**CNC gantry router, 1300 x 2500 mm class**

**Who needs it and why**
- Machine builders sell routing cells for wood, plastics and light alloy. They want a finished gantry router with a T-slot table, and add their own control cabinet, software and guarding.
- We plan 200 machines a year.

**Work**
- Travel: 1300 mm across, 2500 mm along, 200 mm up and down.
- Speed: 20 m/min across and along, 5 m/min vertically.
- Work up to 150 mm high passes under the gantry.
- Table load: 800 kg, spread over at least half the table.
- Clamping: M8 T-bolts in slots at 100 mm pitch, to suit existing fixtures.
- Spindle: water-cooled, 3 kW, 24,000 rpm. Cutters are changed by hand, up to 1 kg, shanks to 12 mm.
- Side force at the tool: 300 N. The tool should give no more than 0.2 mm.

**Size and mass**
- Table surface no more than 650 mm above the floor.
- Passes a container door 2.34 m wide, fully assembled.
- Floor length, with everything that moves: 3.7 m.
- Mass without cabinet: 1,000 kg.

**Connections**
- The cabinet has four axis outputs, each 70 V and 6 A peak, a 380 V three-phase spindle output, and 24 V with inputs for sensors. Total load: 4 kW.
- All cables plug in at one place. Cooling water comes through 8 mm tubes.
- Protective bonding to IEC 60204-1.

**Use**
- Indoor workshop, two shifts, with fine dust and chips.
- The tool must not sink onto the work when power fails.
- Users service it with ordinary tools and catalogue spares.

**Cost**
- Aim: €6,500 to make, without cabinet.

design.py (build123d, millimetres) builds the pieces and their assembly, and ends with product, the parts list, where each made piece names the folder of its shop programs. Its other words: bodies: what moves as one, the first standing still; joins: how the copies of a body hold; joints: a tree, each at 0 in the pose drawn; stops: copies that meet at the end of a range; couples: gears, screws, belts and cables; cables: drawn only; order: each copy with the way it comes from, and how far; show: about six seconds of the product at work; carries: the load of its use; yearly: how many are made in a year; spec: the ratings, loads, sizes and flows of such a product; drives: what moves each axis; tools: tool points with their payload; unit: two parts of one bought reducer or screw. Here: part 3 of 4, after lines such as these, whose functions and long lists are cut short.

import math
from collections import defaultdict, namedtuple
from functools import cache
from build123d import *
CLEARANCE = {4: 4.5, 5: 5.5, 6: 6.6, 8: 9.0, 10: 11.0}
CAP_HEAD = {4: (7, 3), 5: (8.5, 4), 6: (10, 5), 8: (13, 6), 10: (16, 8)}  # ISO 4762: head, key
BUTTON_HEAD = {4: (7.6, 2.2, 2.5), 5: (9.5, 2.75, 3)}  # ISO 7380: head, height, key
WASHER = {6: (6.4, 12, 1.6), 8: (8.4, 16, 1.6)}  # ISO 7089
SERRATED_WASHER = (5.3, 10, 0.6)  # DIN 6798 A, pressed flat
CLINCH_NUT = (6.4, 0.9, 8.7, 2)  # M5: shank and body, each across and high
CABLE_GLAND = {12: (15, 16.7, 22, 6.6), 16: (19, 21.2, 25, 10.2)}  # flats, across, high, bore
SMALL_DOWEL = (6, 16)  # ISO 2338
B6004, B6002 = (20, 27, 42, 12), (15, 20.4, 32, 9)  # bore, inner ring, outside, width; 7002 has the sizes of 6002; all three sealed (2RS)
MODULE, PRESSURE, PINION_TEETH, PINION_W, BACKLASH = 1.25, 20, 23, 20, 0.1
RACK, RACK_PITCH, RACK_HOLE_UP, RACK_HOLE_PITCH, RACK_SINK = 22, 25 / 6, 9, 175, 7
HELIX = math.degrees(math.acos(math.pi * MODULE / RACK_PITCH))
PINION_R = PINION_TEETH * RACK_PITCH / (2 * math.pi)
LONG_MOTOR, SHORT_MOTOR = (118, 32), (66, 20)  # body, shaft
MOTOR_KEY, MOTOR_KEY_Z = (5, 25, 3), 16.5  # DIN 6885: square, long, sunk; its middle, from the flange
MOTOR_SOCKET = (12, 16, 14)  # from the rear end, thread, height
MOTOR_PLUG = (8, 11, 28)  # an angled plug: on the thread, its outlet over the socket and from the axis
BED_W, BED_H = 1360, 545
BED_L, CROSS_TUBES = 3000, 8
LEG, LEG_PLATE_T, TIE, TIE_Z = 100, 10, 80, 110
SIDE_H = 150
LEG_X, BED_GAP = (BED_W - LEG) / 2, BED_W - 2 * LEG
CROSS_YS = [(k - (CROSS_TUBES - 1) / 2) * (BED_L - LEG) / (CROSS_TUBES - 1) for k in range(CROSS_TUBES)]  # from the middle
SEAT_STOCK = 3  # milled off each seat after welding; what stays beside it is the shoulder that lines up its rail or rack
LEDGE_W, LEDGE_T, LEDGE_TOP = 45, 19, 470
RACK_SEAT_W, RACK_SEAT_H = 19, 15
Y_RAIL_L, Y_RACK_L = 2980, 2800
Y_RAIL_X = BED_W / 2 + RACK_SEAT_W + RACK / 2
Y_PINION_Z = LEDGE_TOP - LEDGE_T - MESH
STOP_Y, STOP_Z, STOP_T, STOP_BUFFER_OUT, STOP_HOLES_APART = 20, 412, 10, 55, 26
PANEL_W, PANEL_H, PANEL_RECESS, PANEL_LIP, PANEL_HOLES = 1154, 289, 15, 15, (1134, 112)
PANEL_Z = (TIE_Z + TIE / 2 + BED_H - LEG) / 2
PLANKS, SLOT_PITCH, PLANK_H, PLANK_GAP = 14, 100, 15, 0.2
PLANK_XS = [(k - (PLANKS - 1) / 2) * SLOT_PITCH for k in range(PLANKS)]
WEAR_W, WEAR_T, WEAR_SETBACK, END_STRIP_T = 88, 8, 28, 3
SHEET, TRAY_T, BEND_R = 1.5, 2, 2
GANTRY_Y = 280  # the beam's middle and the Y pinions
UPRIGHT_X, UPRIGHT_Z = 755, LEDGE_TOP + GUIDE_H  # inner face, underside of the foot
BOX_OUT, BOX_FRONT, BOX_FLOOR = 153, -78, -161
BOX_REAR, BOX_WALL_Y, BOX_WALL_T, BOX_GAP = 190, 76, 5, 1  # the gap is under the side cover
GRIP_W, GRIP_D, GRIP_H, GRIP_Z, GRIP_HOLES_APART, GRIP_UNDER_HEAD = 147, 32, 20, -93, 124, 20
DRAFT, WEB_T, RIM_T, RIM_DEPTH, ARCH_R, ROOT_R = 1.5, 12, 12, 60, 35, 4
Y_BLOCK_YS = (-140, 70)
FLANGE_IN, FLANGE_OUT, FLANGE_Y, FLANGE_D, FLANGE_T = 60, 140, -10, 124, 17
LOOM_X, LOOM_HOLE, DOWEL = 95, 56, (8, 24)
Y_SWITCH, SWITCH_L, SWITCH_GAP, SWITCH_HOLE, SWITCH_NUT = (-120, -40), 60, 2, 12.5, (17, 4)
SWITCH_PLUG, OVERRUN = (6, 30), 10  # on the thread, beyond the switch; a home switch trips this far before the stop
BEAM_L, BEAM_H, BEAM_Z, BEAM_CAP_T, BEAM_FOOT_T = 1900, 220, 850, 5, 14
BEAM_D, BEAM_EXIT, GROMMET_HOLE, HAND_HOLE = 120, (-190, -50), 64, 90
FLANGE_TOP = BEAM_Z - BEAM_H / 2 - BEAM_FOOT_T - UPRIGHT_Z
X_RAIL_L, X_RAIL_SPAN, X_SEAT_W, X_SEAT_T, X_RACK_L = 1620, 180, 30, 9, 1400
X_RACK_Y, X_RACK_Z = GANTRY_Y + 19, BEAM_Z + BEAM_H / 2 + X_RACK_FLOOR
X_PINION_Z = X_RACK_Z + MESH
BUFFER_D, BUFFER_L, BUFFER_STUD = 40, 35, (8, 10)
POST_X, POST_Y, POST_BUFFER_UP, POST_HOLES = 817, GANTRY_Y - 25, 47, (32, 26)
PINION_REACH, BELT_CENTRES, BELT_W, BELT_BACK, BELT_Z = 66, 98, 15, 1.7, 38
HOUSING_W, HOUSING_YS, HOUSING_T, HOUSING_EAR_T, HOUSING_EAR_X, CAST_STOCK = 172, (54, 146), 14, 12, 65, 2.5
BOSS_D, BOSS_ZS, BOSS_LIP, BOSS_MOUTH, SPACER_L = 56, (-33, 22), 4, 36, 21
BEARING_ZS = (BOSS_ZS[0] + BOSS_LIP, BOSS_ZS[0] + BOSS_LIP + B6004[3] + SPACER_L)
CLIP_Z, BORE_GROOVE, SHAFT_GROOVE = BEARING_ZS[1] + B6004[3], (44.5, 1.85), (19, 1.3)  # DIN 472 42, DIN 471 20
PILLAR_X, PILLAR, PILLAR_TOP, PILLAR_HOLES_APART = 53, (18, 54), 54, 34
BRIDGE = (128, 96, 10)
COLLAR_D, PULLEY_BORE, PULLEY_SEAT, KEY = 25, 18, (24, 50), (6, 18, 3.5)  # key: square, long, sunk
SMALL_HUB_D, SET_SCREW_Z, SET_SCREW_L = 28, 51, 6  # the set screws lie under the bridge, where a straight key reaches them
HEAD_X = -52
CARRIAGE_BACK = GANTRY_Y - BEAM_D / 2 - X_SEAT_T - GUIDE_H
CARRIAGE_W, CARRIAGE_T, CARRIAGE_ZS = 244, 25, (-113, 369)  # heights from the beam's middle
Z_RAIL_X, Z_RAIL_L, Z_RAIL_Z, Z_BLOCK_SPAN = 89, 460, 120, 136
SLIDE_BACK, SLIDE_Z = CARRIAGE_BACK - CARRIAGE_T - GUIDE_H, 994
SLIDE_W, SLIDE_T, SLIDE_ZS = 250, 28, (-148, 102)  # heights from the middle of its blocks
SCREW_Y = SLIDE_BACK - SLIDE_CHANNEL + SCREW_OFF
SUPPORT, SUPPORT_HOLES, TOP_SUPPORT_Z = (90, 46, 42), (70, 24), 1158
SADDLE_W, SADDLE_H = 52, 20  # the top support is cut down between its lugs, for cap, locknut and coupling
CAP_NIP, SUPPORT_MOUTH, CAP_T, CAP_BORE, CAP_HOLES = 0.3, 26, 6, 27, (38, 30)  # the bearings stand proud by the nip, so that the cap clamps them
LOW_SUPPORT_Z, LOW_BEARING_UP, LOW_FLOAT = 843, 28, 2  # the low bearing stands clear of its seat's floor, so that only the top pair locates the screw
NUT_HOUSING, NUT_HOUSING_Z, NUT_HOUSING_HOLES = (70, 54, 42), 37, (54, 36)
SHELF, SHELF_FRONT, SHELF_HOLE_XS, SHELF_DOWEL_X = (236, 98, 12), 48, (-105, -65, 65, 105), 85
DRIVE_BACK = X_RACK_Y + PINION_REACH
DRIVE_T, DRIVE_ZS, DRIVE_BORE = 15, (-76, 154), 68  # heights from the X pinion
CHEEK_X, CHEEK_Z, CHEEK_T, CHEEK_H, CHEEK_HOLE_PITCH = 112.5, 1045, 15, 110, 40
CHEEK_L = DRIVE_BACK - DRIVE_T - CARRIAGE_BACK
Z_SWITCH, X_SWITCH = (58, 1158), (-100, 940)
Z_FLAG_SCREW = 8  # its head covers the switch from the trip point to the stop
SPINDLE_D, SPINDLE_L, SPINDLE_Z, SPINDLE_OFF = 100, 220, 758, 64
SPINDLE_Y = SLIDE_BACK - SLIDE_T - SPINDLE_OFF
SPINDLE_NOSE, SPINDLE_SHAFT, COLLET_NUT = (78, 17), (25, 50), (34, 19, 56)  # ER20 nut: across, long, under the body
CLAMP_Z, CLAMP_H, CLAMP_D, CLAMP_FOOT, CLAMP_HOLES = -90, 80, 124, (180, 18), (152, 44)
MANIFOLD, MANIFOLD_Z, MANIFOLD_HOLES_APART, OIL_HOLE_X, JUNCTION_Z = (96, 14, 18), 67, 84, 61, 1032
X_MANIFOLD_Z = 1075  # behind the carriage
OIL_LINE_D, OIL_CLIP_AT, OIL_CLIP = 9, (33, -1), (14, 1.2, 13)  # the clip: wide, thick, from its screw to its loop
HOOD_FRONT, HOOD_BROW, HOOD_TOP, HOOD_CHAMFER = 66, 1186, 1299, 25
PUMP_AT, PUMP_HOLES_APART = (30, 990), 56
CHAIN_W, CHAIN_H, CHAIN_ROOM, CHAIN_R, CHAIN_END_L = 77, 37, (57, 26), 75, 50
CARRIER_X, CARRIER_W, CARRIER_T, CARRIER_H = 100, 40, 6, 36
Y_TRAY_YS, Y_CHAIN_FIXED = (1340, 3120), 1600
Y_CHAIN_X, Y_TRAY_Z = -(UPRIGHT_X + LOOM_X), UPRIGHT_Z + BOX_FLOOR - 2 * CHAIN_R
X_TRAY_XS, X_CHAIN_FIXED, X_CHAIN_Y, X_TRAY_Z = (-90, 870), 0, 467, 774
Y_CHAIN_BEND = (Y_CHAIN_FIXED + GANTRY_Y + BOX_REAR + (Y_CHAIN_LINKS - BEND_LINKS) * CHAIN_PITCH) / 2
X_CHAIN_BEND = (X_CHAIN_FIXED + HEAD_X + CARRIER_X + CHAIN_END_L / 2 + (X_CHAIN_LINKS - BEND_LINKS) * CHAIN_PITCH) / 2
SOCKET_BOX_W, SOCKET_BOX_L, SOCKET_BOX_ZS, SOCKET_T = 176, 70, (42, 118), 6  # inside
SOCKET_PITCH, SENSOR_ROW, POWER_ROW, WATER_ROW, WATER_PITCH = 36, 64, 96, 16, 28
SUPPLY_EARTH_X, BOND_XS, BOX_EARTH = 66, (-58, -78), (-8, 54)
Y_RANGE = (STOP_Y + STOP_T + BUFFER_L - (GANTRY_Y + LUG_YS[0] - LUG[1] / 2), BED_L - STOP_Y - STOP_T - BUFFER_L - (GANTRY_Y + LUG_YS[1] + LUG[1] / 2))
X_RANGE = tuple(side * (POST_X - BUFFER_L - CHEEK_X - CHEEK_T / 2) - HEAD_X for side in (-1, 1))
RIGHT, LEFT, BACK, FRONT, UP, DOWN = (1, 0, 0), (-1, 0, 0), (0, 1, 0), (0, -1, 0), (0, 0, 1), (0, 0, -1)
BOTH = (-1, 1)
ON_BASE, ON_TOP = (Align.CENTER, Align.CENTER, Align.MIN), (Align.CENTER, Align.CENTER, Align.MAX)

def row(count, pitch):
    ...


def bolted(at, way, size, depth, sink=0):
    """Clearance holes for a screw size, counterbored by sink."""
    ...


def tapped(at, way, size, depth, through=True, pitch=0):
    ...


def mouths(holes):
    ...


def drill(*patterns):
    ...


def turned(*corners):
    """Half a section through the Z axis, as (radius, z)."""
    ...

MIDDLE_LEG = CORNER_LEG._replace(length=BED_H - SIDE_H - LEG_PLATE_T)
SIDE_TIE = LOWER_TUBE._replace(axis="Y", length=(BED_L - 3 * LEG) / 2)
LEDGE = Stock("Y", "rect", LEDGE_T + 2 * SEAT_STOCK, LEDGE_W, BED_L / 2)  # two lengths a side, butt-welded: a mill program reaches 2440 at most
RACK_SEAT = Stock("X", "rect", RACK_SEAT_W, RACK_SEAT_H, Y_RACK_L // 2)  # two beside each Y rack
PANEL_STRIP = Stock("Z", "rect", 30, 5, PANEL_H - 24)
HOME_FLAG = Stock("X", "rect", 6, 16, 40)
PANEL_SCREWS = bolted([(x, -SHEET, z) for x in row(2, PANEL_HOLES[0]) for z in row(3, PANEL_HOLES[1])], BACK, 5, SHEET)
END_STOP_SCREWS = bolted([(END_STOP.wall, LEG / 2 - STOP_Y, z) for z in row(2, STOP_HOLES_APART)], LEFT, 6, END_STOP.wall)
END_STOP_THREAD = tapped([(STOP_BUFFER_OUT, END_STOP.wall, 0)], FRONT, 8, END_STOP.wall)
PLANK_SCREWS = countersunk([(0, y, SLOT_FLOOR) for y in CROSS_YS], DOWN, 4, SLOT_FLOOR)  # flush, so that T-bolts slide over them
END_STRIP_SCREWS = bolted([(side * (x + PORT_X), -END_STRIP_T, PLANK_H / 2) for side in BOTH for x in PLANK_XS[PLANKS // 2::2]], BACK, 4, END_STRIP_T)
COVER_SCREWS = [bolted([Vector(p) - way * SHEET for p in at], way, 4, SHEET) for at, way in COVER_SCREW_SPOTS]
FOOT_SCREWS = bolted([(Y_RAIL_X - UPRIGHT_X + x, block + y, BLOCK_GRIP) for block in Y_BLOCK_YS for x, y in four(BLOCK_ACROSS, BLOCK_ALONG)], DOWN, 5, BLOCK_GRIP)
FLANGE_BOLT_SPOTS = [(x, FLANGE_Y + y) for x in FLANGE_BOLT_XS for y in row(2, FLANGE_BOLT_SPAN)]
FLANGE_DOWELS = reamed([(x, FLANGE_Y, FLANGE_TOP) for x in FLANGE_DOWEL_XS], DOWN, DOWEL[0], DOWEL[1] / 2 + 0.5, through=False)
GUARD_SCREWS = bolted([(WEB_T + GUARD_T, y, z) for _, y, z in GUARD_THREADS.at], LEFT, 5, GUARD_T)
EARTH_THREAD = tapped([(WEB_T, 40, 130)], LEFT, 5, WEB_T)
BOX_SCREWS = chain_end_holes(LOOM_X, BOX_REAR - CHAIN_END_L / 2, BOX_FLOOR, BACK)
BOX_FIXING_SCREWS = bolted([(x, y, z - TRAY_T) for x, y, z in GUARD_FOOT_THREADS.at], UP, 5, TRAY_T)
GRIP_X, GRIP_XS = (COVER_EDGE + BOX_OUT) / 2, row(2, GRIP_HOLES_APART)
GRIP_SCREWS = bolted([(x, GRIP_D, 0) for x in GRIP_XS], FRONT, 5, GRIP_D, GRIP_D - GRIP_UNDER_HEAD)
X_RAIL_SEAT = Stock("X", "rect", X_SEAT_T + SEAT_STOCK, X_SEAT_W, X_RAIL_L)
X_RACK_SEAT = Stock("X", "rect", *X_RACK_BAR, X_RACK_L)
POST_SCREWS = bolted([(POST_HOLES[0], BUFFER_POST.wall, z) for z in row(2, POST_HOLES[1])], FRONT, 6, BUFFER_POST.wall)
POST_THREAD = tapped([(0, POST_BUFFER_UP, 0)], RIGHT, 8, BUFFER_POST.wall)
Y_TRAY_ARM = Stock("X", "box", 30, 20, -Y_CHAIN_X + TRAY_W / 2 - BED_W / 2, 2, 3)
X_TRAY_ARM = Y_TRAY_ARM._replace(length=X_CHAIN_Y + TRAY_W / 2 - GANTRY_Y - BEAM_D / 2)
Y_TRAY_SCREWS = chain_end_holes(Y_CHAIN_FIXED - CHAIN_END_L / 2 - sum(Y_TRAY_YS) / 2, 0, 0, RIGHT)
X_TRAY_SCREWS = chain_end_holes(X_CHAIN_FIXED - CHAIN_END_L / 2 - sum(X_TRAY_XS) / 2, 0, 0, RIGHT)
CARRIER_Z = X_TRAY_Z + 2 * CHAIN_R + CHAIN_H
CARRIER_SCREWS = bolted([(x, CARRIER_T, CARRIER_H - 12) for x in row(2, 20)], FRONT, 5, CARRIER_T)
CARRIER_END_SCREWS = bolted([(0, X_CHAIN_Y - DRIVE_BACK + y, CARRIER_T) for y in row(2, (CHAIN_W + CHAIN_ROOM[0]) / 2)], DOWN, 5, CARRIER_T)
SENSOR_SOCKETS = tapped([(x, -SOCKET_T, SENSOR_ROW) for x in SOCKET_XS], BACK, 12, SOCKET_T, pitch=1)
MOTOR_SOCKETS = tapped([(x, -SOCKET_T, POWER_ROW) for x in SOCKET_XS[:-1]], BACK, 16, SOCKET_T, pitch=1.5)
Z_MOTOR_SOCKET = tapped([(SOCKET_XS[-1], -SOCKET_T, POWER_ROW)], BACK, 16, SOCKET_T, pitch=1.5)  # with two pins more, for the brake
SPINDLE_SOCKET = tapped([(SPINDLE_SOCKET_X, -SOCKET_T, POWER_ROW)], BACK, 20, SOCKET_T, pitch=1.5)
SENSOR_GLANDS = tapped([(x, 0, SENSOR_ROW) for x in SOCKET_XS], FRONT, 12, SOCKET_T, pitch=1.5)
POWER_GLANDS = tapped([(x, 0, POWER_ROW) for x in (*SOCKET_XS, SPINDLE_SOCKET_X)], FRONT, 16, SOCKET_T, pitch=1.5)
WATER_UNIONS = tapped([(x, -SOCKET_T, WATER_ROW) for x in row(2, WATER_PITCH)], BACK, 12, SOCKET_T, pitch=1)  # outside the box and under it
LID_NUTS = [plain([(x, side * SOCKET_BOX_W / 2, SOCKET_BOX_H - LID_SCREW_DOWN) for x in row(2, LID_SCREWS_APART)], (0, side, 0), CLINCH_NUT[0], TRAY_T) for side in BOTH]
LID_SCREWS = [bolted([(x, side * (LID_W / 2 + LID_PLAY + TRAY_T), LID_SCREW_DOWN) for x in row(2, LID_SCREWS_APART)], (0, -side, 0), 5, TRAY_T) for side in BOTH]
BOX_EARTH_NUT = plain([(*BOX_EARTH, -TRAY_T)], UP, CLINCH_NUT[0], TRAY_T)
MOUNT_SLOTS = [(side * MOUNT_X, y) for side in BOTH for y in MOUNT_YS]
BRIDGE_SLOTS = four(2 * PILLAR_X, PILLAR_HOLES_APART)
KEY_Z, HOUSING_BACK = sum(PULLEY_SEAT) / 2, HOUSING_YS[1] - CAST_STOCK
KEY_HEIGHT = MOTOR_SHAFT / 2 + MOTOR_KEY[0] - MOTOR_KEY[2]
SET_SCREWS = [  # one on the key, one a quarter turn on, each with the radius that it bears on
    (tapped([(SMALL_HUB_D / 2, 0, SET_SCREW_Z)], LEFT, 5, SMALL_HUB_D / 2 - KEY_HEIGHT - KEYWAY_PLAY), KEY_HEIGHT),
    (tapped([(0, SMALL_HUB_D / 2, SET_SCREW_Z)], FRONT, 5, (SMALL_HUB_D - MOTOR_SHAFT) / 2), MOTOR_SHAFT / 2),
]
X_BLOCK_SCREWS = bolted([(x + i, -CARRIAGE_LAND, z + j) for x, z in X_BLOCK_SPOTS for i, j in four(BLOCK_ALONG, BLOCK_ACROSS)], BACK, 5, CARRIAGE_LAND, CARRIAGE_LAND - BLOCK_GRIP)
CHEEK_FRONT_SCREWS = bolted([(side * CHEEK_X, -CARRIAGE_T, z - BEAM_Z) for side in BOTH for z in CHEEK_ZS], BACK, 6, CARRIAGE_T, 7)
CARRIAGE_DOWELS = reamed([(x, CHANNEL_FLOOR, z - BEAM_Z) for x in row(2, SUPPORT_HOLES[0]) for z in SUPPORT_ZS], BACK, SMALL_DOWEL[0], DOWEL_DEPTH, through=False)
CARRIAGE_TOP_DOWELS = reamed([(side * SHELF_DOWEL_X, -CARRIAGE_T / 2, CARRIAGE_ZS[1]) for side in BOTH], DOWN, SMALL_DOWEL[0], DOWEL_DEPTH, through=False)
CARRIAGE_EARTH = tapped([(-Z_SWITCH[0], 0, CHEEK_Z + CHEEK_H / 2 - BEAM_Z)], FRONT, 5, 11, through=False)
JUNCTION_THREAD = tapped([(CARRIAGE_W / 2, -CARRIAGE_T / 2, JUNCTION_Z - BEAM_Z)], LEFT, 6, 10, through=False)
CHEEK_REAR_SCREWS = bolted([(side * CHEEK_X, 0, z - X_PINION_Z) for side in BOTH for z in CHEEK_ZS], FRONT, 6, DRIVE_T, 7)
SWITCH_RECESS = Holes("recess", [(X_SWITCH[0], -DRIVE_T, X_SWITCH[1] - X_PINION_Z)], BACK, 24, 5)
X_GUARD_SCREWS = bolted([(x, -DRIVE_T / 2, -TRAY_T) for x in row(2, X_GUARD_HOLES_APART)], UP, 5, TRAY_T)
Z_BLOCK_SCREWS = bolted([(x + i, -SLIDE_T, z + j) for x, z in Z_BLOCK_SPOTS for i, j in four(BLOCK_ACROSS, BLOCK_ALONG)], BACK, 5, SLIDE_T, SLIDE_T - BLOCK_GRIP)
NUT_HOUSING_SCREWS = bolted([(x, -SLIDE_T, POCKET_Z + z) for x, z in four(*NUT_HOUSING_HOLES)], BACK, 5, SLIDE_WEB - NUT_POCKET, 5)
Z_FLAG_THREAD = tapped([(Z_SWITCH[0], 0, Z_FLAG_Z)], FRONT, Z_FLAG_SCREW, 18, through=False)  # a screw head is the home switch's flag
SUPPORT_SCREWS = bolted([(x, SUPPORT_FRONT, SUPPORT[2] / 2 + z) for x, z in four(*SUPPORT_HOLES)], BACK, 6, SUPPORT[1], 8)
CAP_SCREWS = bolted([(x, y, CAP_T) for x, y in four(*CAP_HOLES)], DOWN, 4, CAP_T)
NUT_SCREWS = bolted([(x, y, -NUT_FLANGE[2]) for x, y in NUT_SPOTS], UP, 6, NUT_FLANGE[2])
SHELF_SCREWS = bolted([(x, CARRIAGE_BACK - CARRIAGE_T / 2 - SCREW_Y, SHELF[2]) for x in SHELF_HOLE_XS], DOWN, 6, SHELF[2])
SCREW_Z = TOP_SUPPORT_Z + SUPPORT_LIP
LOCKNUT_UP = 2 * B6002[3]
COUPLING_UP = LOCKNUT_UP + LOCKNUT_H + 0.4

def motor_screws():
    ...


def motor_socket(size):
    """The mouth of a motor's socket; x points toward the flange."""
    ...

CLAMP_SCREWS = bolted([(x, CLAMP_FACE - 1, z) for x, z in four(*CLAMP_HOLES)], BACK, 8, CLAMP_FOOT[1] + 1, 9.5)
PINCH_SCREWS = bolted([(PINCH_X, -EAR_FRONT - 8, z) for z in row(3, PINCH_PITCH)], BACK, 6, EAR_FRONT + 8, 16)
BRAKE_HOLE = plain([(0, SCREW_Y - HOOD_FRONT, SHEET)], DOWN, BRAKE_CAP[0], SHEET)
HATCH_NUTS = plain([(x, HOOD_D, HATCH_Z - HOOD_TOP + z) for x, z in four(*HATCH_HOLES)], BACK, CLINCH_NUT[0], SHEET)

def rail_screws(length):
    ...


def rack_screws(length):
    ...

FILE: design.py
def make_cord_grip():
    # Two halves with rubber inserts round the cables, drawn as one
    with BuildPart() as part:
        Box(GRIP_W, GRIP_D, GRIP_H, align=(Align.CENTER, Align.MIN, Align.CENTER))
        for side, d, lanes in ((-1, 10, [SPINDLE_LANE]), (-1, 8, WATER_LANES), (-1, 4, EARTH_LANES), (1, 8, MOTOR_LANES), (1, 4, SWITCH_LANES)):
            with Locations(*[(GRIP_X - LOOM_X + side * BUNDLE_U + u, GRIP_D / 2 + v, 0) for u, v in lanes]):
                Cylinder((d + 0.1) / 2, GRIP_H, mode=Mode.SUBTRACT)
        drill(GRIP_SCREWS)
    return part.part


def grommet(d, wall, blind=False):
    hole = d / 2
    top = [(0, 1), (0, 3)] if blind else [(hole - 4, 3)]
    with BuildPart() as part:
        revolve(turned(*top, (hole + 4, 3), (hole + 4, 0), (hole, 0), (hole, -wall), (hole + 2, -wall), (hole - 1, -wall - 4), (hole - 4, -wall - 4), *[(hole - 4, 1)] * blind), Axis.Z)
    return part.part


def hexagon(flats, height, z=0):
    with BuildSketch(Plane.XY.offset(z)) as sketch:
        RegularPolygon(flats / 2, 6, major_radius=False)
    extrude(sketch.sketch, amount=height)


def nut(thread, flats, height):
    with BuildPart() as part:
        hexagon(flats, height)
        Hole(thread / 2)
    return part.part


FITTING_THREAD_L = 12


def fitting(thread, flats, d, height, bore, through=False):
    """A socket, union or gland that screws in along -z."""
    with BuildPart() as part:
        Cylinder(thread / 2, FITTING_THREAD_L, align=ON_TOP)
        hexagon(flats, 5)
        Cylinder(d / 2, height, align=ON_BASE)
        with Locations((0, 0, height)):
            Cylinder(bore / 2, height + FITTING_THREAD_L if through else height - 6, align=ON_TOP, mode=Mode.SUBTRACT)
        if not through:
            with Locations((bore / 2, 0, 6)):
                Box(2.5, 2, height - 7, align=ON_BASE)  # the key that clocks the plug
    return part.part


def cable_gland(thread):
    flats, d, height, bore = CABLE_GLAND[thread]
    with BuildPart() as part:
        revolve(turned((0, -8), (thread / 2, -8), (thread / 2, 5.5), (d / 2, 5.5), (d / 2, height - 6), (thread / 2, height), (0, height)), Axis.Z)
        hexagon(flats, 3.5)
        Hole(bore / 2)
    return part.part


def make_clinch_nut():
    shank, shank_h, body, body_h = CLINCH_NUT
    with BuildPart() as part:
        Cylinder(shank / 2, shank_h, align=ON_TOP)
        Cylinder(body / 2, body_h, align=ON_BASE)
        Hole(5 / 2)
    return part.part


def make_home_switch():
    """The sensing face is at z = 0; the plug screws on at the other end."""
    with BuildPart() as part:
        Cylinder(6, SWITCH_L, align=ON_BASE)
    return part.part


def make_switch_plug():
    on, long = SWITCH_PLUG
    with BuildPart() as part:
        revolve(turned((6, -on), (7.2, -on), (7.2, 10), (5.5, 12), (4, long), (0, long), (0, 0), (6, 0)), Axis.Z)
    return part.part


def make_motor_plug():
    """Its ring screws onto the socket; the cable leaves toward +x."""
    (on, outlet, reach), r = MOTOR_PLUG, MOTOR_SOCKET[1] / 2
    with BuildPart() as part:
        revolve(turned((r, -on), (r + 2, -on), (r + 2, 3), (r + 1, 3), (r + 1, outlet + r), (0, outlet + r), (0, 0), (r, 0)), Axis.Z)
        with Locations(Plane((0, 0, outlet), z_dir=RIGHT)):
            Cylinder(r - 1, reach, align=ON_BASE)
    return part.part


def make_earth_lug():
    with BuildPart() as part:
        with BuildSketch():
            Circle(5)
            Rectangle(5, 12, align=(Align.CENTER, Align.MAX))
            Circle(2.65, mode=Mode.SUBTRACT)
        extrude(amount=1)
        with Locations(Plane((0, -10, 3), z_dir=FRONT)):
            Cylinder(2.8, 10, align=ON_BASE)
    return part.part


MANIFOLD_SCREWS = bolted([(x, -MANIFOLD[1], 0) for x in row(2, MANIFOLD_HOLES_APART)], BACK, 5, MANIFOLD[1], 4)
MANIFOLD_PORTS, MANIFOLD_PORT_H = row(5, 14), 18


def make_oil_manifold():
    wide, deep, high = MANIFOLD
    with BuildPart() as part:
        Box(wide, deep, high, align=(Align.CENTER, Align.MAX, Align.CENTER))
        with BuildSketch(Plane.XY.offset(-high / 2)):
            with Locations(*[(x, -deep / 2) for x in MANIFOLD_PORTS]):
                RegularPolygon(5.5, 6)
        extrude(amount=-MANIFOLD_PORT_H + 6)
        with Locations(*[(x, -deep / 2, -high / 2) for x in MANIFOLD_PORTS]):
            Cylinder(3.5, MANIFOLD_PORT_H, align=ON_TOP)
        drill(MANIFOLD_SCREWS)
    return part.part


ELBOW_OUTLET = 23
ELBOW_INLET, ELBOW_BRANCH = Vector(11, 16, 3), Vector(ELBOW_OUTLET, 16, 3)


def make_oil_elbow():
    """Its stud points to -x; oil comes in from +y, and leaves downward for the slide and toward +y for the X blocks."""
    with BuildPart() as part:
        Box(ELBOW_OUTLET + 7, 16, 18, align=(Align.MIN, Align.CENTER, Align.CENTER))
        chamfer(part.edges().filter_by(Axis.Y).group_by(Axis.X)[-1], 3)
        with Locations(Plane((0, 0, 0), z_dir=LEFT)):
            Cylinder(3, 8, align=ON_BASE)
        with Locations((ELBOW_OUTLET, 0, 0)):
            Cylinder(5.5, 22, align=ON_TOP)
        with Locations(Plane(ELBOW_INLET, z_dir=FRONT), Plane(ELBOW_BRANCH, z_dir=FRONT)):
            Cylinder(4, ELBOW_INLET.Y, align=ON_BASE)
    return part.part


OIL_CLIP_LOOP = Vector(OIL_CLIP[2], 0, OIL_LINE_D / 2 + OIL_CLIP[1])


def make_oil_clip():
    """A P-clip: its screw is at the origin, and the line runs along Y."""
    wide, thick, reach = OIL_CLIP
    with BuildPart() as part:
        with BuildSketch():
            Circle(wide / 2)
            Rectangle(reach, wide, align=(Align.MIN, Align.CENTER))
            Circle(CLEARANCE[5] / 2, mode=Mode.SUBTRACT)
        extrude(amount=2 * thick)
        with Locations(Plane(OIL_CLIP_LOOP, z_dir=BACK)):
            Cylinder(OIL_CLIP_LOOP.Z, wide)
            Cylinder(OIL_LINE_D / 2, wide, mode=Mode.SUBTRACT)
    return part.part


PUMP_THREADS = tapped([(x, 0, 0) for x in row(2, PUMP_HOLES_APART)], BACK, 5, 12)


def make_oil_pump():
    """A hand pump on its reservoir; its back is at y = 0."""
    with BuildPart() as part:
        Box(76, 56, 24, align=(Align.CENTER, Align.MIN, Align.CENTER))
        with BuildSketch(Plane.XY.offset(-12)):
            with Locations((0, 30)):
                RectangleRounded(70, 48, 10)
        extrude(amount=-70)
        with Locations((0, 30, 12)):
            Cylinder(5, 30, align=ON_BASE)
        with Locations((0, 30, 42)):
            Cylinder(16, 10, align=ON_BASE)
        with Locations(Plane((38, 30, 0), z_dir=RIGHT)):
            Cylinder(4, 10, align=ON_BASE)
        drill(PUMP_THREADS)
    return part.part


def socket(key, top, depth):
    with BuildSketch(Plane.XY.offset(top)) as sketch:
        RegularPolygon(key / 2, 6, major_radius=False)
    extrude(sketch.sketch, amount=-depth, mode=Mode.SUBTRACT)


def cap_screw(d, length):
    head, key = CAP_HEAD[d]
    with BuildPart() as part:
        Cylinder(head / 2, d, align=ON_BASE)
        Cylinder(d / 2, length, align=ON_TOP)
        socket(key, d, 0.55 * d)
    return part.part


def button_screw(d, length, head=None):
    across, high, key = head or BUTTON_HEAD[d]
    with BuildPart() as part:
        revolve(turned((0, -length), (d / 2, -length), (d / 2, 0), (across / 2, 0), (across / 2, 0.2 * high), (0.36 * across, 0.7 * high), (0.2 * across, high), (0, high)), Axis.Z)
        socket(key, high, 0.6 * high)
    return part.part


def countersunk_screw(d, length):
    head = 1.12 * d
    with BuildPart() as part:
        revolve(turned((0, -length), (d / 2, -length), (d / 2, d / 2 - head), (head, 0), (0, 0)), Axis.Z)
        socket(2.5, 0, 0.45 * d)
    return part.part


def pin(d, length, align=ON_BASE):
    with BuildPart() as part:
        Cylinder(d / 2, length, align=align)
        chamfer(part.edges().filter_by(GeomType.CIRCLE), 0.1 * d)
    return part.part


# ---------------------------------------------------------------- Putting it together, in the order of assembly
PLACES, BODIES, JOINS, ORDER = defaultdict(list), defaultdict(list), [], []


def place(body, piece, *spots):
    """Names and places copies of a piece on a body."""
    names = [f"{piece}-{len(PLACES[piece]) + k + 1}" for k in range(len(spots))]
    PLACES[piece] += [spot.location if isinstance(spot, Plane) else spot for spot in spots]
    BODIES[body] += names
    return names


def put(names, way=None, travel=0, steps=ORDER):
    steps.append({"put": names, **({"from": tuple(Vector(way)), "travel": travel} if way else {})})
    return names


def fit(body, piece, spots, way=None, travel=0, steps=ORDER):
    return put(place(body, piece, *spots), way, travel, steps)


def screw(body, piece, holes, *frames, lift=0, steps=ORDER):
    """Screws into the holes of the pieces that stand at these frames."""
    spots = [frame * mouth * Pos(0, 0, lift - holes.sink) for frame in frames for mouth in mouths(holes)]
    return fit(body, piece, spots, spots[0].z_axis.direction, 60, steps)


def join(kind, names, others):
    """Joins the copies in pairs, or all of them to one."""
    JOINS.extend([a, b, kind] for a, b in zip(names, others * len(names) if len(others) == 1 else others))


def frame_of(name):
    piece, _, number = name.rpartition("-")
    return PLACES[piece][int(number) - 1]


def frame(origin, x, z):
    return Plane(origin, x_dir=x, z_dir=z).location


def outward(side, x, y, z):
    """On the right as built, on the left turned half round."""
    return Pos(side * x, y, z) * Rot(0, 0, 90 - 90 * side)


def mirrored(holes, side):
    return holes._replace(at=[(side * x, y, z) for x, y, z in holes.at], way=Vector(side * Vector(holes.way).X, Vector(holes.way).Y, Vector(holes.way).Z))


def dowels(body, piece, length, holes, at, into, steps=ORDER):
    """Pins driven half their length into the blind holes of a copy. m6 in H7 is only a light drive fit; the next piece shuts them in"""
    join("press", screw(body, piece, holes, at, lift=-length / 2, steps=steps), into)


def aside(name):
    """The steps of a group that is built on the bench."""
    ORDER.append({"group": name, "steps": []})
    return ORDER[-1]["steps"]


MIDDLE, END_YS, HAND = BED_L / 2, (LEG / 2, BED_L - LEG / 2), {-1: "Left", 1: "Right"}
FLAG_SHIFT = OVERRUN - HOME_FLAG.length / 2  # from where its switch stands at the stop to a flag's middle

# Every screw on a moving body, the set screws and the buffers' studs go in with thread-locking compound.

# The bed: MIG-welded in a jig and stress-relieved. It is then clamped once on a gantry mill with an angle head, which cuts the seats of both sides from one zero
front_legs = fit("frame", "Corner leg", [outward(side, LEG_X, END_YS[0], BED_H / 2) for side in BOTH])
side_beams = fit("frame", "Side beam", [outward(side, LEG_X, MIDDLE, BED_H - SIDE_H / 2) for side in BOTH], UP, 200)
rear_legs = fit("frame", "Corner leg", [outward(side, LEG_X, END_YS[1], BED_H / 2) for side in BOTH], BACK, 50)
middle_legs = fit("frame", "Middle leg", [Pos(side * LEG_X, MIDDLE, LEG_PLATE_T + MIDDLE_LEG.length / 2) for side in BOTH], DOWN, 50)
corner_legs, legs = front_legs + rear_legs, front_legs + middle_legs + rear_legs
join("weld", corner_legs + middle_legs, side_beams * 3)
ties = fit("frame", "Side tie", [Pos(side * LEG_X, MIDDLE + y, TIE_Z) for y in row(2, SIDE_TIE.length + LEG) for side in BOTH], DOWN, 160)
join("weld", ties * 2, corner_legs + middle_legs * 2)
lower_tubes = fit("frame", "Lower tube", [Pos(0, MIDDLE + y, TIE_Z) for y in row(3, (BED_L - TIE) / 2)], DOWN, 160)
join("weld", [tube for tube in lower_tubes for _ in BOTH], legs)
cross_tubes = fit("frame", "Cross tube", [Pos(0, MIDDLE + y, BED_H - LEG / 2) for y in CROSS_YS], UP, 120)
join("weld", [tube for tube in cross_tubes for _ in BOTH], front_legs + side_beams * (CROSS_TUBES - 2) + rear_legs)
join("weld", fit("frame", "Foot plate", [Pos(side * LEG_X, y, 0) for y in (END_YS[0], MIDDLE, END_YS[1]) for side in BOTH], DOWN, 30), legs)
join("weld", fit("frame", "Leg cap", [outward(side, LEG_X, y, BED_H - LEG_PLATE_T) for y in END_YS for side in BOTH], UP, 30), corner_legs)
join("weld", fit("frame", "Panel strip", [Pos(side * (BED_GAP - PANEL_STRIP.w) / 2, PANEL_RECESS + SHEET + PANEL_STRIP.h / 2, PANEL_Z) * Rot(0, 90 - 90 * side, 0) for side in BOTH], FRONT, 50), front_legs)
for side, side_beam in zip(BOTH, side_beams):
    out = (side, 0, 0)
    ledges = [fit("frame", "Rail ledge", [outward(side, (BED_W + LEDGE_W) / 2, MIDDLE + y, LEDGE_TOP - LEDGE_T / 2)], out, 50)[0] for y in row(2, LEDGE.length)]
    rack_seats = [fit("frame", "Rack seat", [frame((side * (BED_W + RACK_SEAT_W) / 2, MIDDLE + y, LEDGE_TOP - LEDGE_T - SEAT_STOCK - RACK_SEAT_H / 2), (0, -side, 0), DOWN)], out, 60)[0]
                  for y in row(2, RACK_SEAT.length)]
    join("weld", ledges + rack_seats, [side_beam])
    flag_at = (side * (BED_W / 2 + LEDGE_W + HOME_FLAG.w / 2), GANTRY_Y + Y_SWITCH[0] + Y_RANGE[0] + FLAG_SHIFT, UPRIGHT_Z + Y_SWITCH[1])
    join("weld", fit("frame", "Home flag", [frame(flag_at, BACK, UP)], out, 20), ledges[:1])
arms = fit("frame", "Y tray arm", [Pos(-(BED_W + Y_TRAY_ARM.length) / 2, y, Y_TRAY_Z - TRAY_T - Y_TRAY_ARM.h / 2) for y in (MIDDLE, END_YS[1])], LEFT, 30)

y_tray = fit("frame", "Y tray", [frame((Y_CHAIN_X, sum(Y_TRAY_YS) / 2, Y_TRAY_Z), BACK, UP)], UP, 50)
GLANDS_AT = Pos(Y_CHAIN_X, Y_TRAY_YS[0], Y_TRAY_Z)
SOCKETS_AT = GLANDS_AT * Pos(0, -SOCKET_T - SOCKET_BOX_L, 0)
SOCKET_BOX_AT, LID_AT = (GLANDS_AT * frame((0, -SOCKET_T - SOCKET_BOX_L / 2, z), BACK, way) for z, way in zip(SOCKET_BOX_ZS, (UP, DOWN)))
gland_plate = fit("frame", "Gland plate", [GLANDS_AT], FRONT, 30)
socket_box = fit("frame", "Socket box", [SOCKET_BOX_AT], FRONT, 30)
join("weld", arms, [middle_legs[0], rear_legs[0]])
join("weld", arms + gland_plate, y_tray)
join("weld", gland_plate + fit("frame", "Socket plate", [SOCKETS_AT], FRONT, 30), socket_box)

# The beam's weldment: stress-relieved like the bed. Its rail seats are milled first; rack step and feet are then cut true to them, both feet from one zero
bench = aside("beam")
BEAM_AT, BEAM_FRONT, BEAM_REAR, BEAM_TOP = Pos(0, GANTRY_Y, BEAM_Z), GANTRY_Y - BEAM_D / 2, GANTRY_Y + BEAM_D / 2, BEAM_Z + BEAM_H / 2
beam = fit("gantry", "Beam", [BEAM_AT], steps=bench)
beam_caps = [fit("gantry", "Beam cap", [frame((side * BEAM_L / 2, GANTRY_Y, BEAM_Z), BACK, (side, 0, 0))], (side, 0, 0), 20, bench)[0] for side in BOTH]
join("weld", beam_caps, beam)
join("weld", fit("gantry", "Beam foot", [outward(side, UPRIGHT_X, GANTRY_Y + FLANGE_Y, UPRIGHT_Z + FLANGE_TOP) for side in BOTH], DOWN, 20, bench), beam)
join("weld", fit("gantry", "X rail seat", [Pos(0, BEAM_FRONT - X_RAIL_SEAT.w / 2, BEAM_Z + end * X_RAIL_SPAN / 2) * Rot(0, 90 - 90 * end, 0) for end in BOTH], FRONT, 20, bench), beam)
join("weld", fit("gantry", "X rack seat", [Pos(0, X_RACK_Y + (X_RACK_SEAT.w - RACK) / 2, BEAM_TOP + X_RACK_SEAT.h / 2)], UP, 20, bench), beam)
join("weld", fit("gantry", "Home flag", [Pos(HEAD_X + X_RANGE[0] + X_SWITCH[0] + FLAG_SHIFT, BEAM_REAR + HOME_FLAG.w / 2, X_SWITCH[1])], BACK, 20, bench), beam)
arm_xs = [sum(X_TRAY_XS) / 2 + x for x in row(3, (X_TRAY_XS[1] - X_TRAY_XS[0]) / 2 - 20)]
arms = fit("gantry", "X tray arm", [frame((x, BEAM_REAR + X_TRAY_ARM.length / 2, X_TRAY_Z - TRAY_T - X_TRAY_ARM.h / 2), BACK, UP) for x in arm_xs], BACK, 20, bench)
x_tray = fit("gantry", "X tray", [Pos(sum(X_TRAY_XS) / 2, X_CHAIN_Y, X_TRAY_Z)], UP, 50, bench)
join("weld", arms, beam)
join("weld", arms, x_tray)
join("snap", fit("gantry", "Grommet", [frame((side * (UPRIGHT_X + LOOM_X), GANTRY_Y + FLANGE_Y, BEAM_Z - BEAM_H / 2), RIGHT, DOWN) for side in BOTH], DOWN, 40, bench), beam)

# Beam and uprights are dowelled and bolted together on the bench
bench = aside("portal")
UPRIGHT_AT = {side: Pos(side * UPRIGHT_X, GANTRY_Y, UPRIGHT_Z) for side in BOTH}
uprights = {side: place("gantry", f"{HAND[side]} upright", UPRIGHT_AT[side])[0] for side in BOTH}
put(list(uprights.values()), steps=bench)
for side in BOTH:
    dowels("gantry", "Dowel 8x24", DOWEL[1], mirrored(FLANGE_DOWELS, side), UPRIGHT_AT[side], [uprights[side]], bench)
put(["@beam"], UP, 60, bench)
for side in BOTH:
    screw("gantry", "Cap screw M10x30", mirrored(bolted([(x, y, FLANGE_TOP - FLANGE_T) for x, y in FLANGE_BOLT_SPOTS], UP, 10, FLANGE_T), side), UPRIGHT_AT[side], steps=bench)

# Y rails and racks, pressed to their shoulders. The portal goes onto its blocks last, so that the play of the foot screws takes up its span
y_racks = {}
for side in BOTH:
    at = frame((side * Y_RAIL_X, MIDDLE, LEDGE_TOP), BACK, UP)
    fit("frame", "Y rail", [at], UP, 100)
    screw("frame", "Cap screw M5x16", rail_screws(Y_RAIL_L), at)
    at = frame((side * Y_RAIL_X, MIDDLE, LEDGE_TOP - LEDGE_T), (0, side, 0), DOWN)
    y_racks[side] = fit("frame", "Y rack", [at], (side, 0, 0), 50)[0]
    screw("frame", "Cap screw M6x25", rack_screws(Y_RACK_L), at)
    for y, nipple in zip(Y_BLOCK_YS[::-1], (BACK, FRONT)):
        fit("gantry", "Guide block", [frame((side * Y_RAIL_X, GANTRY_Y + y, LEDGE_TOP), nipple, UP)], FRONT, 420)
put(["@portal"], FRONT, 700)
for side in BOTH:
    screw("gantry", "Cap screw M5x25", mirrored(FOOT_SCREWS, side), UPRIGHT_AT[side])
    fit("gantry", "Guard plate", [outward(side, UPRIGHT_X, GANTRY_Y, UPRIGHT_Z)], (side, 0, 0), 70)
    screw("gantry", "Button screw M5x10", mirrored(GUARD_SCREWS, side), UPRIGHT_AT[side])

# X rails, rack and carriage
x_rails = [frame((0, BEAM_FRONT - X_SEAT_T, BEAM_Z + z), RIGHT, FRONT) for z in row(2, X_RAIL_SPAN)]
fit("gantry", "X rail", x_rails, FRONT, 40)
screw("gantry", "Cap screw M5x16", rail_screws(X_RAIL_L), *x_rails)
at = frame((0, X_RACK_Y, X_RACK_Z), LEFT, UP)
x_rack = fit("gantry", "X rack", [at], UP, 40)[0]
screw("gantry", "Cap screw M6x25", rack_screws(X_RACK_L), at)
for side in BOTH:
    fit("carriage", "Guide block", [frame((HEAD_X + side * Z_RAIL_X, BEAM_FRONT - X_SEAT_T, BEAM_Z + z), (-side, 0, 0), FRONT) for z in row(2, X_RAIL_SPAN)], (side, 0, 0), 900)
CARRIAGE_AT, DRIVE_AT, SLIDE_AT = Pos(HEAD_X, CARRIAGE_BACK, BEAM_Z), Pos(HEAD_X, DRIVE_BACK, X_PINION_Z), Pos(HEAD_X, SLIDE_BACK, SLIDE_Z)
carriage = fit("carriage", "Carriage plate", [CARRIAGE_AT], FRONT, 50)
screw("carriage", "Cap screw M5x25", X_BLOCK_SCREWS, CARRIAGE_AT)
for holes in (CARRIAGE_DOWELS, CARRIAGE_TOP_DOWELS):
    dowels("carriage", "Dowel 6x16", SMALL_DOWEL[1], holes, CARRIAGE_AT, carriage)
X_MANIFOLD_AT = CARRIAGE_AT * Pos(0, 0, X_MANIFOLD_Z - BEAM_Z) * Rot(0, 0, 180)
fit("carriage", "Oil manifold", [X_MANIFOLD_AT], BACK, 40)
screw("carriage", "Cap screw M5x20", MANIFOLD_SCREWS, X_MANIFOLD_AT)
cheeks = fit("carriage", "Cheek", [Pos(HEAD_X + side * CHEEK_X, CARRIAGE_BACK + CHEEK_L / 2, CHEEK_Z) for side in BOTH], BACK, 50)
screw("carriage", "Cap screw M6x30", CHEEK_FRONT_SCREWS, CARRIAGE_AT)
fit("carriage", "Drive plate", [DRIVE_AT], UP, 250)
screw("carriage", "Cap screw M6x20", CHEEK_REAR_SCREWS, DRIVE_AT)

# Z rails and screw
z_rails = [frame((HEAD_X + side * Z_RAIL_X, CARRIAGE_BACK - CARRIAGE_T, BEAM_Z + Z_RAIL_Z), UP, FRONT) for side in BOTH]
fit("carriage", "Z rail", z_rails, FRONT, 40)
screw("carriage", "Cap screw M5x20", rail_screws(Z_RAIL_L), *z_rails)
for end in BOTH:
    fit("slide", "Guide block", [frame((HEAD_X + side * Z_RAIL_X, CARRIAGE_BACK - CARRIAGE_T, SLIDE_Z + end * Z_BLOCK_SPAN / 2), (0, 0, -end), FRONT) for side in BOTH], UP, 360)


def on_screw(z):
    return Pos(HEAD_X, SCREW_Y, z)


def bearing(size, housing, shaft, at, way, steps):
    """The two rings of a ball bearing, each on its body."""
    return put(place(housing, f"Bearing {size} outer ring", at) + place(shaft, f"Bearing {size} inner ring", at), way, 90, steps)


def motor_plug(body, motor_at, size):
    at = motor_at * motor_socket(size)
    fit(body, "Z motor plug" if size == SHORT_MOTOR else "Motor plug", [at], at.z_axis.direction, 20)
    return at


bench = aside("Z screw")
NUT_AT = on_screw(SLIDE_Z + NUT_HOUSING_Z)
ball_screw, ball_nut = put(place("z screw", "Ball screw", on_screw(SCREW_Z)) + place("slide", "Ball nut", NUT_AT), steps=bench)
nut_housing = fit("slide", "Nut housing", [NUT_AT], UP, 185, bench)[0]
nut_screws = screw("slide", "Cap screw M6x25", NUT_SCREWS, NUT_AT, steps=bench)  # tightened on the carriage, with the housing against a gauge across the Z blocks
top_support = fit("carriage", "Top support", [on_screw(TOP_SUPPORT_Z)], UP, 60, bench)[0]
for k in range(2):
    bearing(7002, "carriage", "z screw", on_screw(SCREW_Z + k * B6002[3]), UP, bench)  # back to back, slip fits; nut and cap clamp the rings
fit("z screw", "Locknut", [on_screw(SCREW_Z + LOCKNUT_UP)], UP, 40, bench)
at = on_screw(TOP_SUPPORT_Z + SADDLE_H + CAP_NIP)
fit("carriage", "Bearing cap", [at], UP, 40, bench)
screw("carriage", "Cap screw M4x16", CAP_SCREWS, at, steps=bench)
at = on_screw(LOW_SUPPORT_Z + LOW_BEARING_UP)
bearing(6002, "carriage", "z screw", at, DOWN, bench)  # slip fits; the outer ring floats both ways in its seat
join("snap", fit("z screw", "Circlip 15", [at * Pos(0, 0, -1)], DOWN, 10, bench), [ball_screw])
low_support = fit("carriage", "Low support", [on_screw(LOW_SUPPORT_Z)], DOWN, 30, bench)[0]
put(["@Z screw"], FRONT, 80)
screw("carriage", "Cap screw M6x50", SUPPORT_SCREWS, on_screw(LOW_SUPPORT_Z), on_screw(TOP_SUPPORT_Z))
coupling = fit("z screw", "Coupling", [on_screw(SCREW_Z + COUPLING_UP)], UP, 50)
at = on_screw(BEAM_Z + CARRIAGE_ZS[1])
fit("carriage", "Motor shelf", [at], UP, 30)
screw("carriage", "Cap screw M6x25", SHELF_SCREWS, at)
Z_MOTOR_AT = at * Pos(0, 0, SHELF[2]) * Rot(0, 180, 0)
z_motor = put(place("carriage", "Z motor stator", Z_MOTOR_AT) + place("z screw", "Z motor rotor", Z_MOTOR_AT), UP, 50)
screw("carriage", "Cap screw M5x20", motor_screws(), Z_MOTOR_AT)
join("clamp", [ball_screw, z_motor[1]], coupling)
Z_PLUG_AT = motor_plug("carriage", Z_MOTOR_AT, SHORT_MOTOR)

# Slide and spindle
bench = aside("slide")
fit("slide", "Slide plate", [SLIDE_AT], steps=bench)
screw("slide", "Cap screw M8x16", Z_FLAG_THREAD, SLIDE_AT, steps=bench)
put(["@slide"], FRONT, 60)
screw("slide", "Cap screw M5x25", Z_BLOCK_SCREWS, SLIDE_AT)
screw("slide", "Cap screw M5x16", NUT_HOUSING_SCREWS, SLIDE_AT)
at = Pos(HEAD_X, SPINDLE_Y, SLIDE_Z + CLAMP_Z)
clamp = fit("slide", "Spindle clamp", [at], FRONT, 50)  # its holes leave play to set the spindle square to the table
screw("slide", "Cap screw M8x30", CLAMP_SCREWS, at)
SPINDLE_AT = Pos(HEAD_X, SPINDLE_Y, SPINDLE_Z)
spindle = put(place("slide", "Spindle body", SPINDLE_AT) + place("spindle", "Spindle rotor", SPINDLE_AT), UP, 260)
screw("slide", "Cap screw M6x35", PINCH_SCREWS, at)
join("clamp", clamp, spindle[:1])
fit("spindle", "Collet", [SPINDLE_AT * Pos(0, 0, -SPINDLE_SHAFT[1])], DOWN, 40)
collet_nut = fit("spindle", "Collet nut", [SPINDLE_AT * Pos(0, 0, -COLLET_NUT[2])], DOWN, 40)[0]
MANIFOLD_AT = SLIDE_AT * Pos(0, -SLIDE_T, MANIFOLD_Z)
fit("slide", "Oil manifold", [MANIFOLD_AT], FRONT, 40)
screw("slide", "Cap screw M5x20", MANIFOLD_SCREWS, MANIFOLD_AT)
CLIP_AT = SLIDE_AT * frame((OIL_CLIP_AT[0], -SLIDE_T, OIL_CLIP_AT[1]), (-1, 0, -1), FRONT)
fit("slide", "Oil clip", [CLIP_AT], UP, 20)
fit("slide", "Button screw M5x10", [CLIP_AT * Pos(0, 0, 2 * OIL_CLIP[1])], FRONT, 20)

# The three reducers
Reducer = namedtuple("Reducer", "name body at plug_at shaft large small belt motor ratio")


def reducer(name, body, at, rack_side, along, rack_middle):
    """Builds one on the bench and bolts it on. The rack lies on rack_side of the pinion; the axis runs along 'along'."""
    bench, out, pinion, rotor = aside(f"{name} reducer"), at.z_axis.direction, f"{name} pinion", f"{name} rotor"
    ratio = math.degrees(rack_side * at.x_axis.direction.dot(Vector(along)) / PINION_R)
    half_twist = math.degrees(PINION_W / 2 * math.tan(math.radians(HELIX)) / PINION_R)
    meshed = at * Rot(0, 0, 90 * rack_side - half_twist + ratio * (at.position.dot(Vector(along)) - rack_middle))
    housing = fit(body, "Reducer housing", [at], steps=bench)
    shaft = place(pinion, "Pinion shaft", meshed)
    put(shaft, -out, 100, bench)
    for k, z in enumerate(BEARING_ZS):
        if k:
            fit(body, "Bearing spacer", [at * Pos(0, 0, z - SPACER_L)], out, 80, bench)
        join("press", bearing(6004, body, pinion, at * Pos(0, 0, z), out, bench), housing + shaft)
    join("snap", fit(body, "Circlip 42", [at * Pos(0, 0, CLIP_Z)], out, 50, bench), housing)
    join("snap", fit(pinion, "Circlip 20", [at * Pos(0, 0, CLIP_Z)], out, 50, bench), shaft)
    fit(pinion, "Key", [meshed * Pos(PULLEY_BORE / 2 - KEY[2], 0, KEY_Z)], meshed.x_axis.direction, 10, bench)
    large = fit(pinion, "Large pulley", [meshed], out, 40, bench)
    join("clamp", large + shaft, fit(pinion, "Taper bush", [meshed], out, 40, bench))
    centre = at * Pos(0, BELT_CENTRES, 0)
    bridge_at, motor_at = centre * Pos(0, 0, PILLAR_TOP), centre * Pos(0, 0, PILLAR_TOP + BRIDGE[2]) * Rot(0, 180, 0)
    fit(body, "Motor bridge", [bridge_at], out, 20, bench)
    slots = bolted([(x, y, BRIDGE[2]) for x, y in BRIDGE_SLOTS], DOWN, 6, BRIDGE[2])
    screw(body, "Washer M6", slots, bridge_at, steps=bench)
    screw(body, "Cap screw M6x25", slots, bridge_at, lift=WASHER[6][2], steps=bench)
    ORDER.insert(-1, {"group": f"{name} motor", "steps": []})
    steps = ORDER[-2]["steps"]
    motor = put(place(body, "Motor stator", motor_at) + place(rotor, "Motor rotor", motor_at), steps=steps)
    fit(rotor, "Motor key", [bridge_at * Pos(KEY_HEIGHT - MOTOR_KEY[0], 0, BRIDGE[2] - MOTOR_KEY_Z)], at.x_axis.direction, 10, steps)
    small = fit(rotor, "Small pulley", [centre], -out, 40, steps)
    for holes, radius in SET_SCREWS:
        screw(rotor, "Set screw M5x6", holes, centre, lift=radius + SET_SCREW_L - SMALL_HUB_D / 2, steps=steps)
    put([f"@{name} motor"], out, 60, bench)
    screw(body, "Cap screw M5x20", motor_screws(), motor_at, steps=bench)
    belt = place(body, "Belt", at)
    bench.append({"put": belt, "in_place": "wound"})  # endless: looped under the small pulley and over the large, with the bridge slack
    ORDER.append({"put": [f"@{name} reducer"], "path": [tuple(at.y_axis.direction * -4 * rack_side), tuple(out * 120)]})
    slots = bolted([(x, y, HOUSING_EAR_T) for x, y in MOUNT_SLOTS], DOWN, 8, HOUSING_EAR_T)
    screw(body, "Washer M8", slots, at)
    screw(body, "Cap screw M8x30", slots, at, lift=WASHER[8][2])
    return Reducer(name, body, at, motor_plug(body, motor_at, LONG_MOTOR), shaft[0], large[0], small[0], belt[0], motor, ratio)


y_drives = {side: reducer(HAND[side].lower(), "gantry", frame((side * (Y_RAIL_X + PINION_REACH), GANTRY_Y, Y_PINION_Z), (0, side, 0), (side, 0, 0)), 1, BACK, MIDDLE) for side in BOTH}
x_drive = reducer("x", "carriage", frame((HEAD_X, DRIVE_BACK, X_PINION_Z), LEFT, BACK), -1, RIGHT, 0)
at = DRIVE_AT * Pos(0, 0, DRIVE_ZS[0])
fit("carriage", "X drive guard", [at], BACK, 80)
screw("carriage", "Button screw M5x10", X_GUARD_SCREWS, at)

# Table and front panel
planks = place("frame", "Table plank", *[Pos(x, MIDDLE, BED_H) * Rot(0, 0, 180 * (x < 0)) for x in PLANK_XS])
for half in (planks[::2], planks[1::2]):
    put(half, BACK, BED_L + 20)
screw("frame", "Countersunk screw M4x10", PLANK_SCREWS, *map(frame_of, planks))
wear_strips = fit("frame", "Wear strip", [Pos(x, MIDDLE, BED_H + PLANK_H + WEAR_T / 2) for x in row(PLANKS - 1, SLOT_PITCH)], UP, 30)
join("glue", wear_strips * 2, planks[:-1] + planks[1:])  # elastic adhesive, so that the cutter can skim them
for end, way in ((0, FRONT), (1, BACK)):
    at = Pos(0, end * BED_L, BED_H) * Rot(0, 0, 180 * end)
    fit("frame", "End strip", [at], way, 20)
    screw("frame", "Tapping screw 4.2x13", END_STRIP_SCREWS, at)
at = Pos(0, PANEL_RECESS + SHEET, PANEL_Z)
fit("frame", "Front panel", [at], FRONT, 60)
screw("frame", "Button screw M5x10", PANEL_SCREWS, at)

# End stops and buffers
y_buffers, x_buffers = {}, {}
for side in BOTH:
    for end in BOTH:
        at = frame((side * BED_W / 2, MIDDLE + end * (MIDDLE - STOP_Y), STOP_Z), (side, 0, 0), (0, 0, -side * end))
        fit("frame", "End stop", [at], (side, 0, 0), 30)
        screw("frame", "Cap screw M6x16", END_STOP_SCREWS, at)
        at *= mouths(END_STOP_THREAD)[0]
        y_buffers[side, end] = place("frame", "Y buffer", at)[0]
        ORDER.append({"put": [y_buffers[side, end]], "path": [(0, -end * (BUFFER_STUD[1] + 2), 0), (0, 0, -60)]})
    at = frame((side * POST_X, POST_Y, BEAM_TOP), (side, 0, 0), (0, -side, 0))
    fit("gantry", "Buffer post", [at], UP, 30)
    screw("gantry", "Cap screw M6x16", POST_SCREWS, at)
    at *= mouths(POST_THREAD)[0]
    x_buffers[side] = fit("gantry", "X buffer", [at], (-side, 0, 0), 30)[0]


# Home switches, sockets and earth bonds
def home_switch(body, face, way, front, back):
    """A switch between its two nuts, in a wall that lies from 'front' to 'back' behind its tip."""
    at = Plane(face, z_dir=way).location
    fit(body, "Home switch", [at], way, 70)
    if front:
        fit(body, "Switch nut", [at * Pos(0, 0, front - SWITCH_NUT[1])], -Vector(way), front + 1)
    fit(body, "Switch nut", [at * Pos(0, 0, back)], way, 50)
    fit(body, "Switch plug", [at * Pos(0, 0, SWITCH_L)], way, 20)
    return at


Y_SWITCH_X = BED_W / 2 + LEDGE_W + HOME_FLAG.w + SWITCH_GAP
X_SWITCH_Y, Z_SWITCH_Y = BEAM_REAR + HOME_FLAG.w + SWITCH_GAP, SLIDE_BACK + Z_FLAG_SCREW + SWITCH_GAP
y_switches = {side: home_switch("gantry", (side * Y_SWITCH_X, GANTRY_Y + Y_SWITCH[0], UPRIGHT_Z + Y_SWITCH[1]), (side, 0, 0), UPRIGHT_X - Y_SWITCH_X, UPRIGHT_X + WEB_T - Y_SWITCH_X) for side in BOTH}
x_switch = home_switch("carriage", (HEAD_X + X_SWITCH[0], X_SWITCH_Y, X_SWITCH[1]), BACK, DRIVE_BACK - DRIVE_T + SWITCH_RECESS.depth - X_SWITCH_Y, DRIVE_BACK - X_SWITCH_Y)
z_switch = home_switch("carriage", (HEAD_X + Z_SWITCH[0], Z_SWITCH_Y, Z_SWITCH[1]), BACK, 0, CARRIAGE_BACK - Z_SWITCH_Y)
sockets = {piece: screw("frame", piece, holes, SOCKETS_AT) for piece, holes in (("Sensor socket", SENSOR_SOCKETS), ("Motor socket", MOTOR_SOCKETS), ("Z motor socket", Z_MOTOR_SOCKET), ("Spindle socket", SPINDLE_SOCKET))}
sensor_glands, power_glands, unions = (screw("frame", piece, holes, GLANDS_AT) for piece, holes in
                                       (("Cable gland M12", SENSOR_GLANDS), ("Cable gland M16", POWER_GLANDS), ("Water union", WATER_UNIONS)))
for holes in (*LID_NUTS, BOX_EARTH_NUT):
    join("press", screw("frame", "Clinch nut", holes, SOCKET_BOX_AT), socket_box)


def earth_stud(body, at):
    """One wire on a screw of its own; the lug points to -y."""
    lug = at * Pos(0, 0, SERRATED_WASHER[2])
    for piece, spot in (("Serrated washer", at), ("Earth lug", lug), ("Button screw M5x10", lug * Pos(0, 0, 1))):
        fit(body, piece, [spot], at.z_axis.direction, 20)
    return lug


earth_stud("frame", GLANDS_AT * frame((SUPPLY_EARTH_X, -SOCKET_T, WATER_ROW), RIGHT, FRONT))  # takes the cabinet's earth wire
box_lug = earth_stud("frame", SOCKET_BOX_AT * frame((*BOX_EARTH, 0), BACK, UP))
bond_lugs = [earth_stud("frame", GLANDS_AT * frame((x, 0, WATER_ROW), RIGHT, BACK)) for x in BOND_XS]
gantry_lug = earth_stud("gantry", UPRIGHT_AT[-1] * frame(mirrored(EARTH_THREAD, -1).at[0], DOWN, LEFT))
carriage_lug = earth_stud("carriage", CARRIAGE_AT * frame(CARRIAGE_EARTH.at[0], RIGHT, BACK))
fit("frame", "Socket lid", [LID_AT], UP, 40)
for holes in LID_SCREWS:
    screw("frame", "Button screw M5x10", holes, LID_AT)
join("snap", fit("gantry", "Grommet", [frame((BEAM_EXIT[0], BEAM_REAR, BEAM_Z + BEAM_EXIT[1]), RIGHT, BACK)], BACK, 30), beam)
for side, cap in zip(BOTH, beam_caps):
    join("snap", fit("gantry", "Beam plug", [frame_of(cap) * Pos(0, 0, BEAM_CAP_T)], (side, 0, 0), 30), [cap])

# Pulley boxes: TIG-welded, and screwed to the guard plates
for side in BOTH:
    at, bench = UPRIGHT_AT[side], aside(f"{HAND[side]} box")
    box = fit("gantry", f"{HAND[side]} pulley box", [at], steps=bench)
    join("weld", fit("gantry", "Box wall", [outward(side, UPRIGHT_X, GANTRY_Y + BOX_WALL_Y + BOX_WALL_T * (side < 0), UPRIGHT_Z)], UP, 90, bench), box)
    put([f"@{HAND[side]} box"], DOWN, 100)
    screw("gantry", "Button screw M5x10", mirrored(BOX_FIXING_SCREWS, side), at)

# Energy chains
Y_LOWER, X_LOWER = Y_TRAY_Z + CHAIN_H / 2, X_TRAY_Z + CHAIN_H / 2
fit("frame", "Chain end", [frame((Y_CHAIN_X, Y_CHAIN_FIXED - CHAIN_END_L / 2, Y_TRAY_Z), BACK, UP)], UP, 60)
screw("frame", "Button screw M5x10", Y_TRAY_SCREWS, frame_of(y_tray[0]))
fit("gantry", "Chain end", [frame((Y_CHAIN_X, GANTRY_Y + BOX_REAR - CHAIN_END_L / 2, UPRIGHT_Z + BOX_FLOOR), BACK, UP)], BACK, 70)
screw("gantry", "Button screw M5x10", mirrored(BOX_SCREWS, -1), UPRIGHT_AT[-1])
GRIP_AT = Pos(-(UPRIGHT_X + GRIP_X), GANTRY_Y + BOX_WALL_Y + BOX_WALL_T, UPRIGHT_Z + GRIP_Z)
fit("gantry", "Cord grip", [GRIP_AT], BACK, 60)
screw("gantry", "Cap screw M5x25", GRIP_SCREWS, GRIP_AT)
fit("y chain", "Chain bend", [frame((Y_CHAIN_X, Y_CHAIN_BEND, Y_LOWER + CHAIN_R), BACK, UP)], UP, 60)
fit("gantry", "Chain end", [Pos(X_CHAIN_FIXED - CHAIN_END_L / 2, X_CHAIN_Y, X_TRAY_Z)], UP, 60)
screw("gantry", "Button screw M5x10", X_TRAY_SCREWS, frame_of(x_tray[0]))
at = Pos(HEAD_X + CARRIER_X, DRIVE_BACK, CARRIER_Z)
fit("carriage", "Chain carrier", [at], BACK, 200)
screw("carriage", "Cap screw M5x16", CARRIER_SCREWS, at)
fit("carriage", "Chain end", [frame((HEAD_X + CARRIER_X, X_CHAIN_Y, CARRIER_Z), RIGHT, DOWN)], BACK, 100)
screw("carriage", "Cap screw M5x16", CARRIER_END_SCREWS, at)
fit("x chain", "Chain bend", [Pos(X_CHAIN_BEND, X_CHAIN_Y, X_LOWER + CHAIN_R)], UP, 60)

# Side covers: TIG-welded at their corners, and the seams dressed round. They carry nothing, and come off outward with the cables left in place
for side in BOTH:
    at, bench = UPRIGHT_AT[side], aside(f"{HAND[side]} cover")
    shell = fit("gantry", f"{HAND[side]} cover shell", [at], steps=bench)
    join("weld", [fit("gantry", f"{HAND[side]} {piece}", [at], way, 60, bench)[0] for piece, way in (("cover front", FRONT), ("cover rear", BACK))], shell)
    put([f"@{HAND[side]} cover"], (side, 0, 0), 320)
    for holes in COVER_SCREWS:
        screw("gantry", "Button screw M4x10", mirrored(holes, side), at)

# Head cover, welded and dressed like the side covers, with the hose gland, the oil pump and the hatch
ELBOW_AT, HOOD_AT = CARRIAGE_AT * Pos(JUNCTION_THREAD.at[0]), Pos(HEAD_X, HOOD_FRONT, HOOD_TOP)
fit("carriage", "Oil elbow", [ELBOW_AT], RIGHT, 30)
bench = aside("head cover")
hood = fit("carriage", "Head cover", [HOOD_AT], steps=bench)
hood_sides = {1: HOOD_AT * Pos(CARRIAGE_W / 2, 0, 0), -1: HOOD_AT * Pos(-CARRIAGE_W / 2 - SHEET, 0, 0)}
for side in BOTH:
    join("weld", fit("carriage", "Head cover side", [hood_sides[side]], (side, 0, 0), 20, bench), hood)
join("weld", fit("carriage", "Brake cap", [HOOD_AT * Pos(BRAKE_HOLE.at[0])], UP, 20, bench), hood)
join("press", screw("carriage", "Clinch nut", HATCH_NUTS, HOOD_AT, steps=bench), hood)
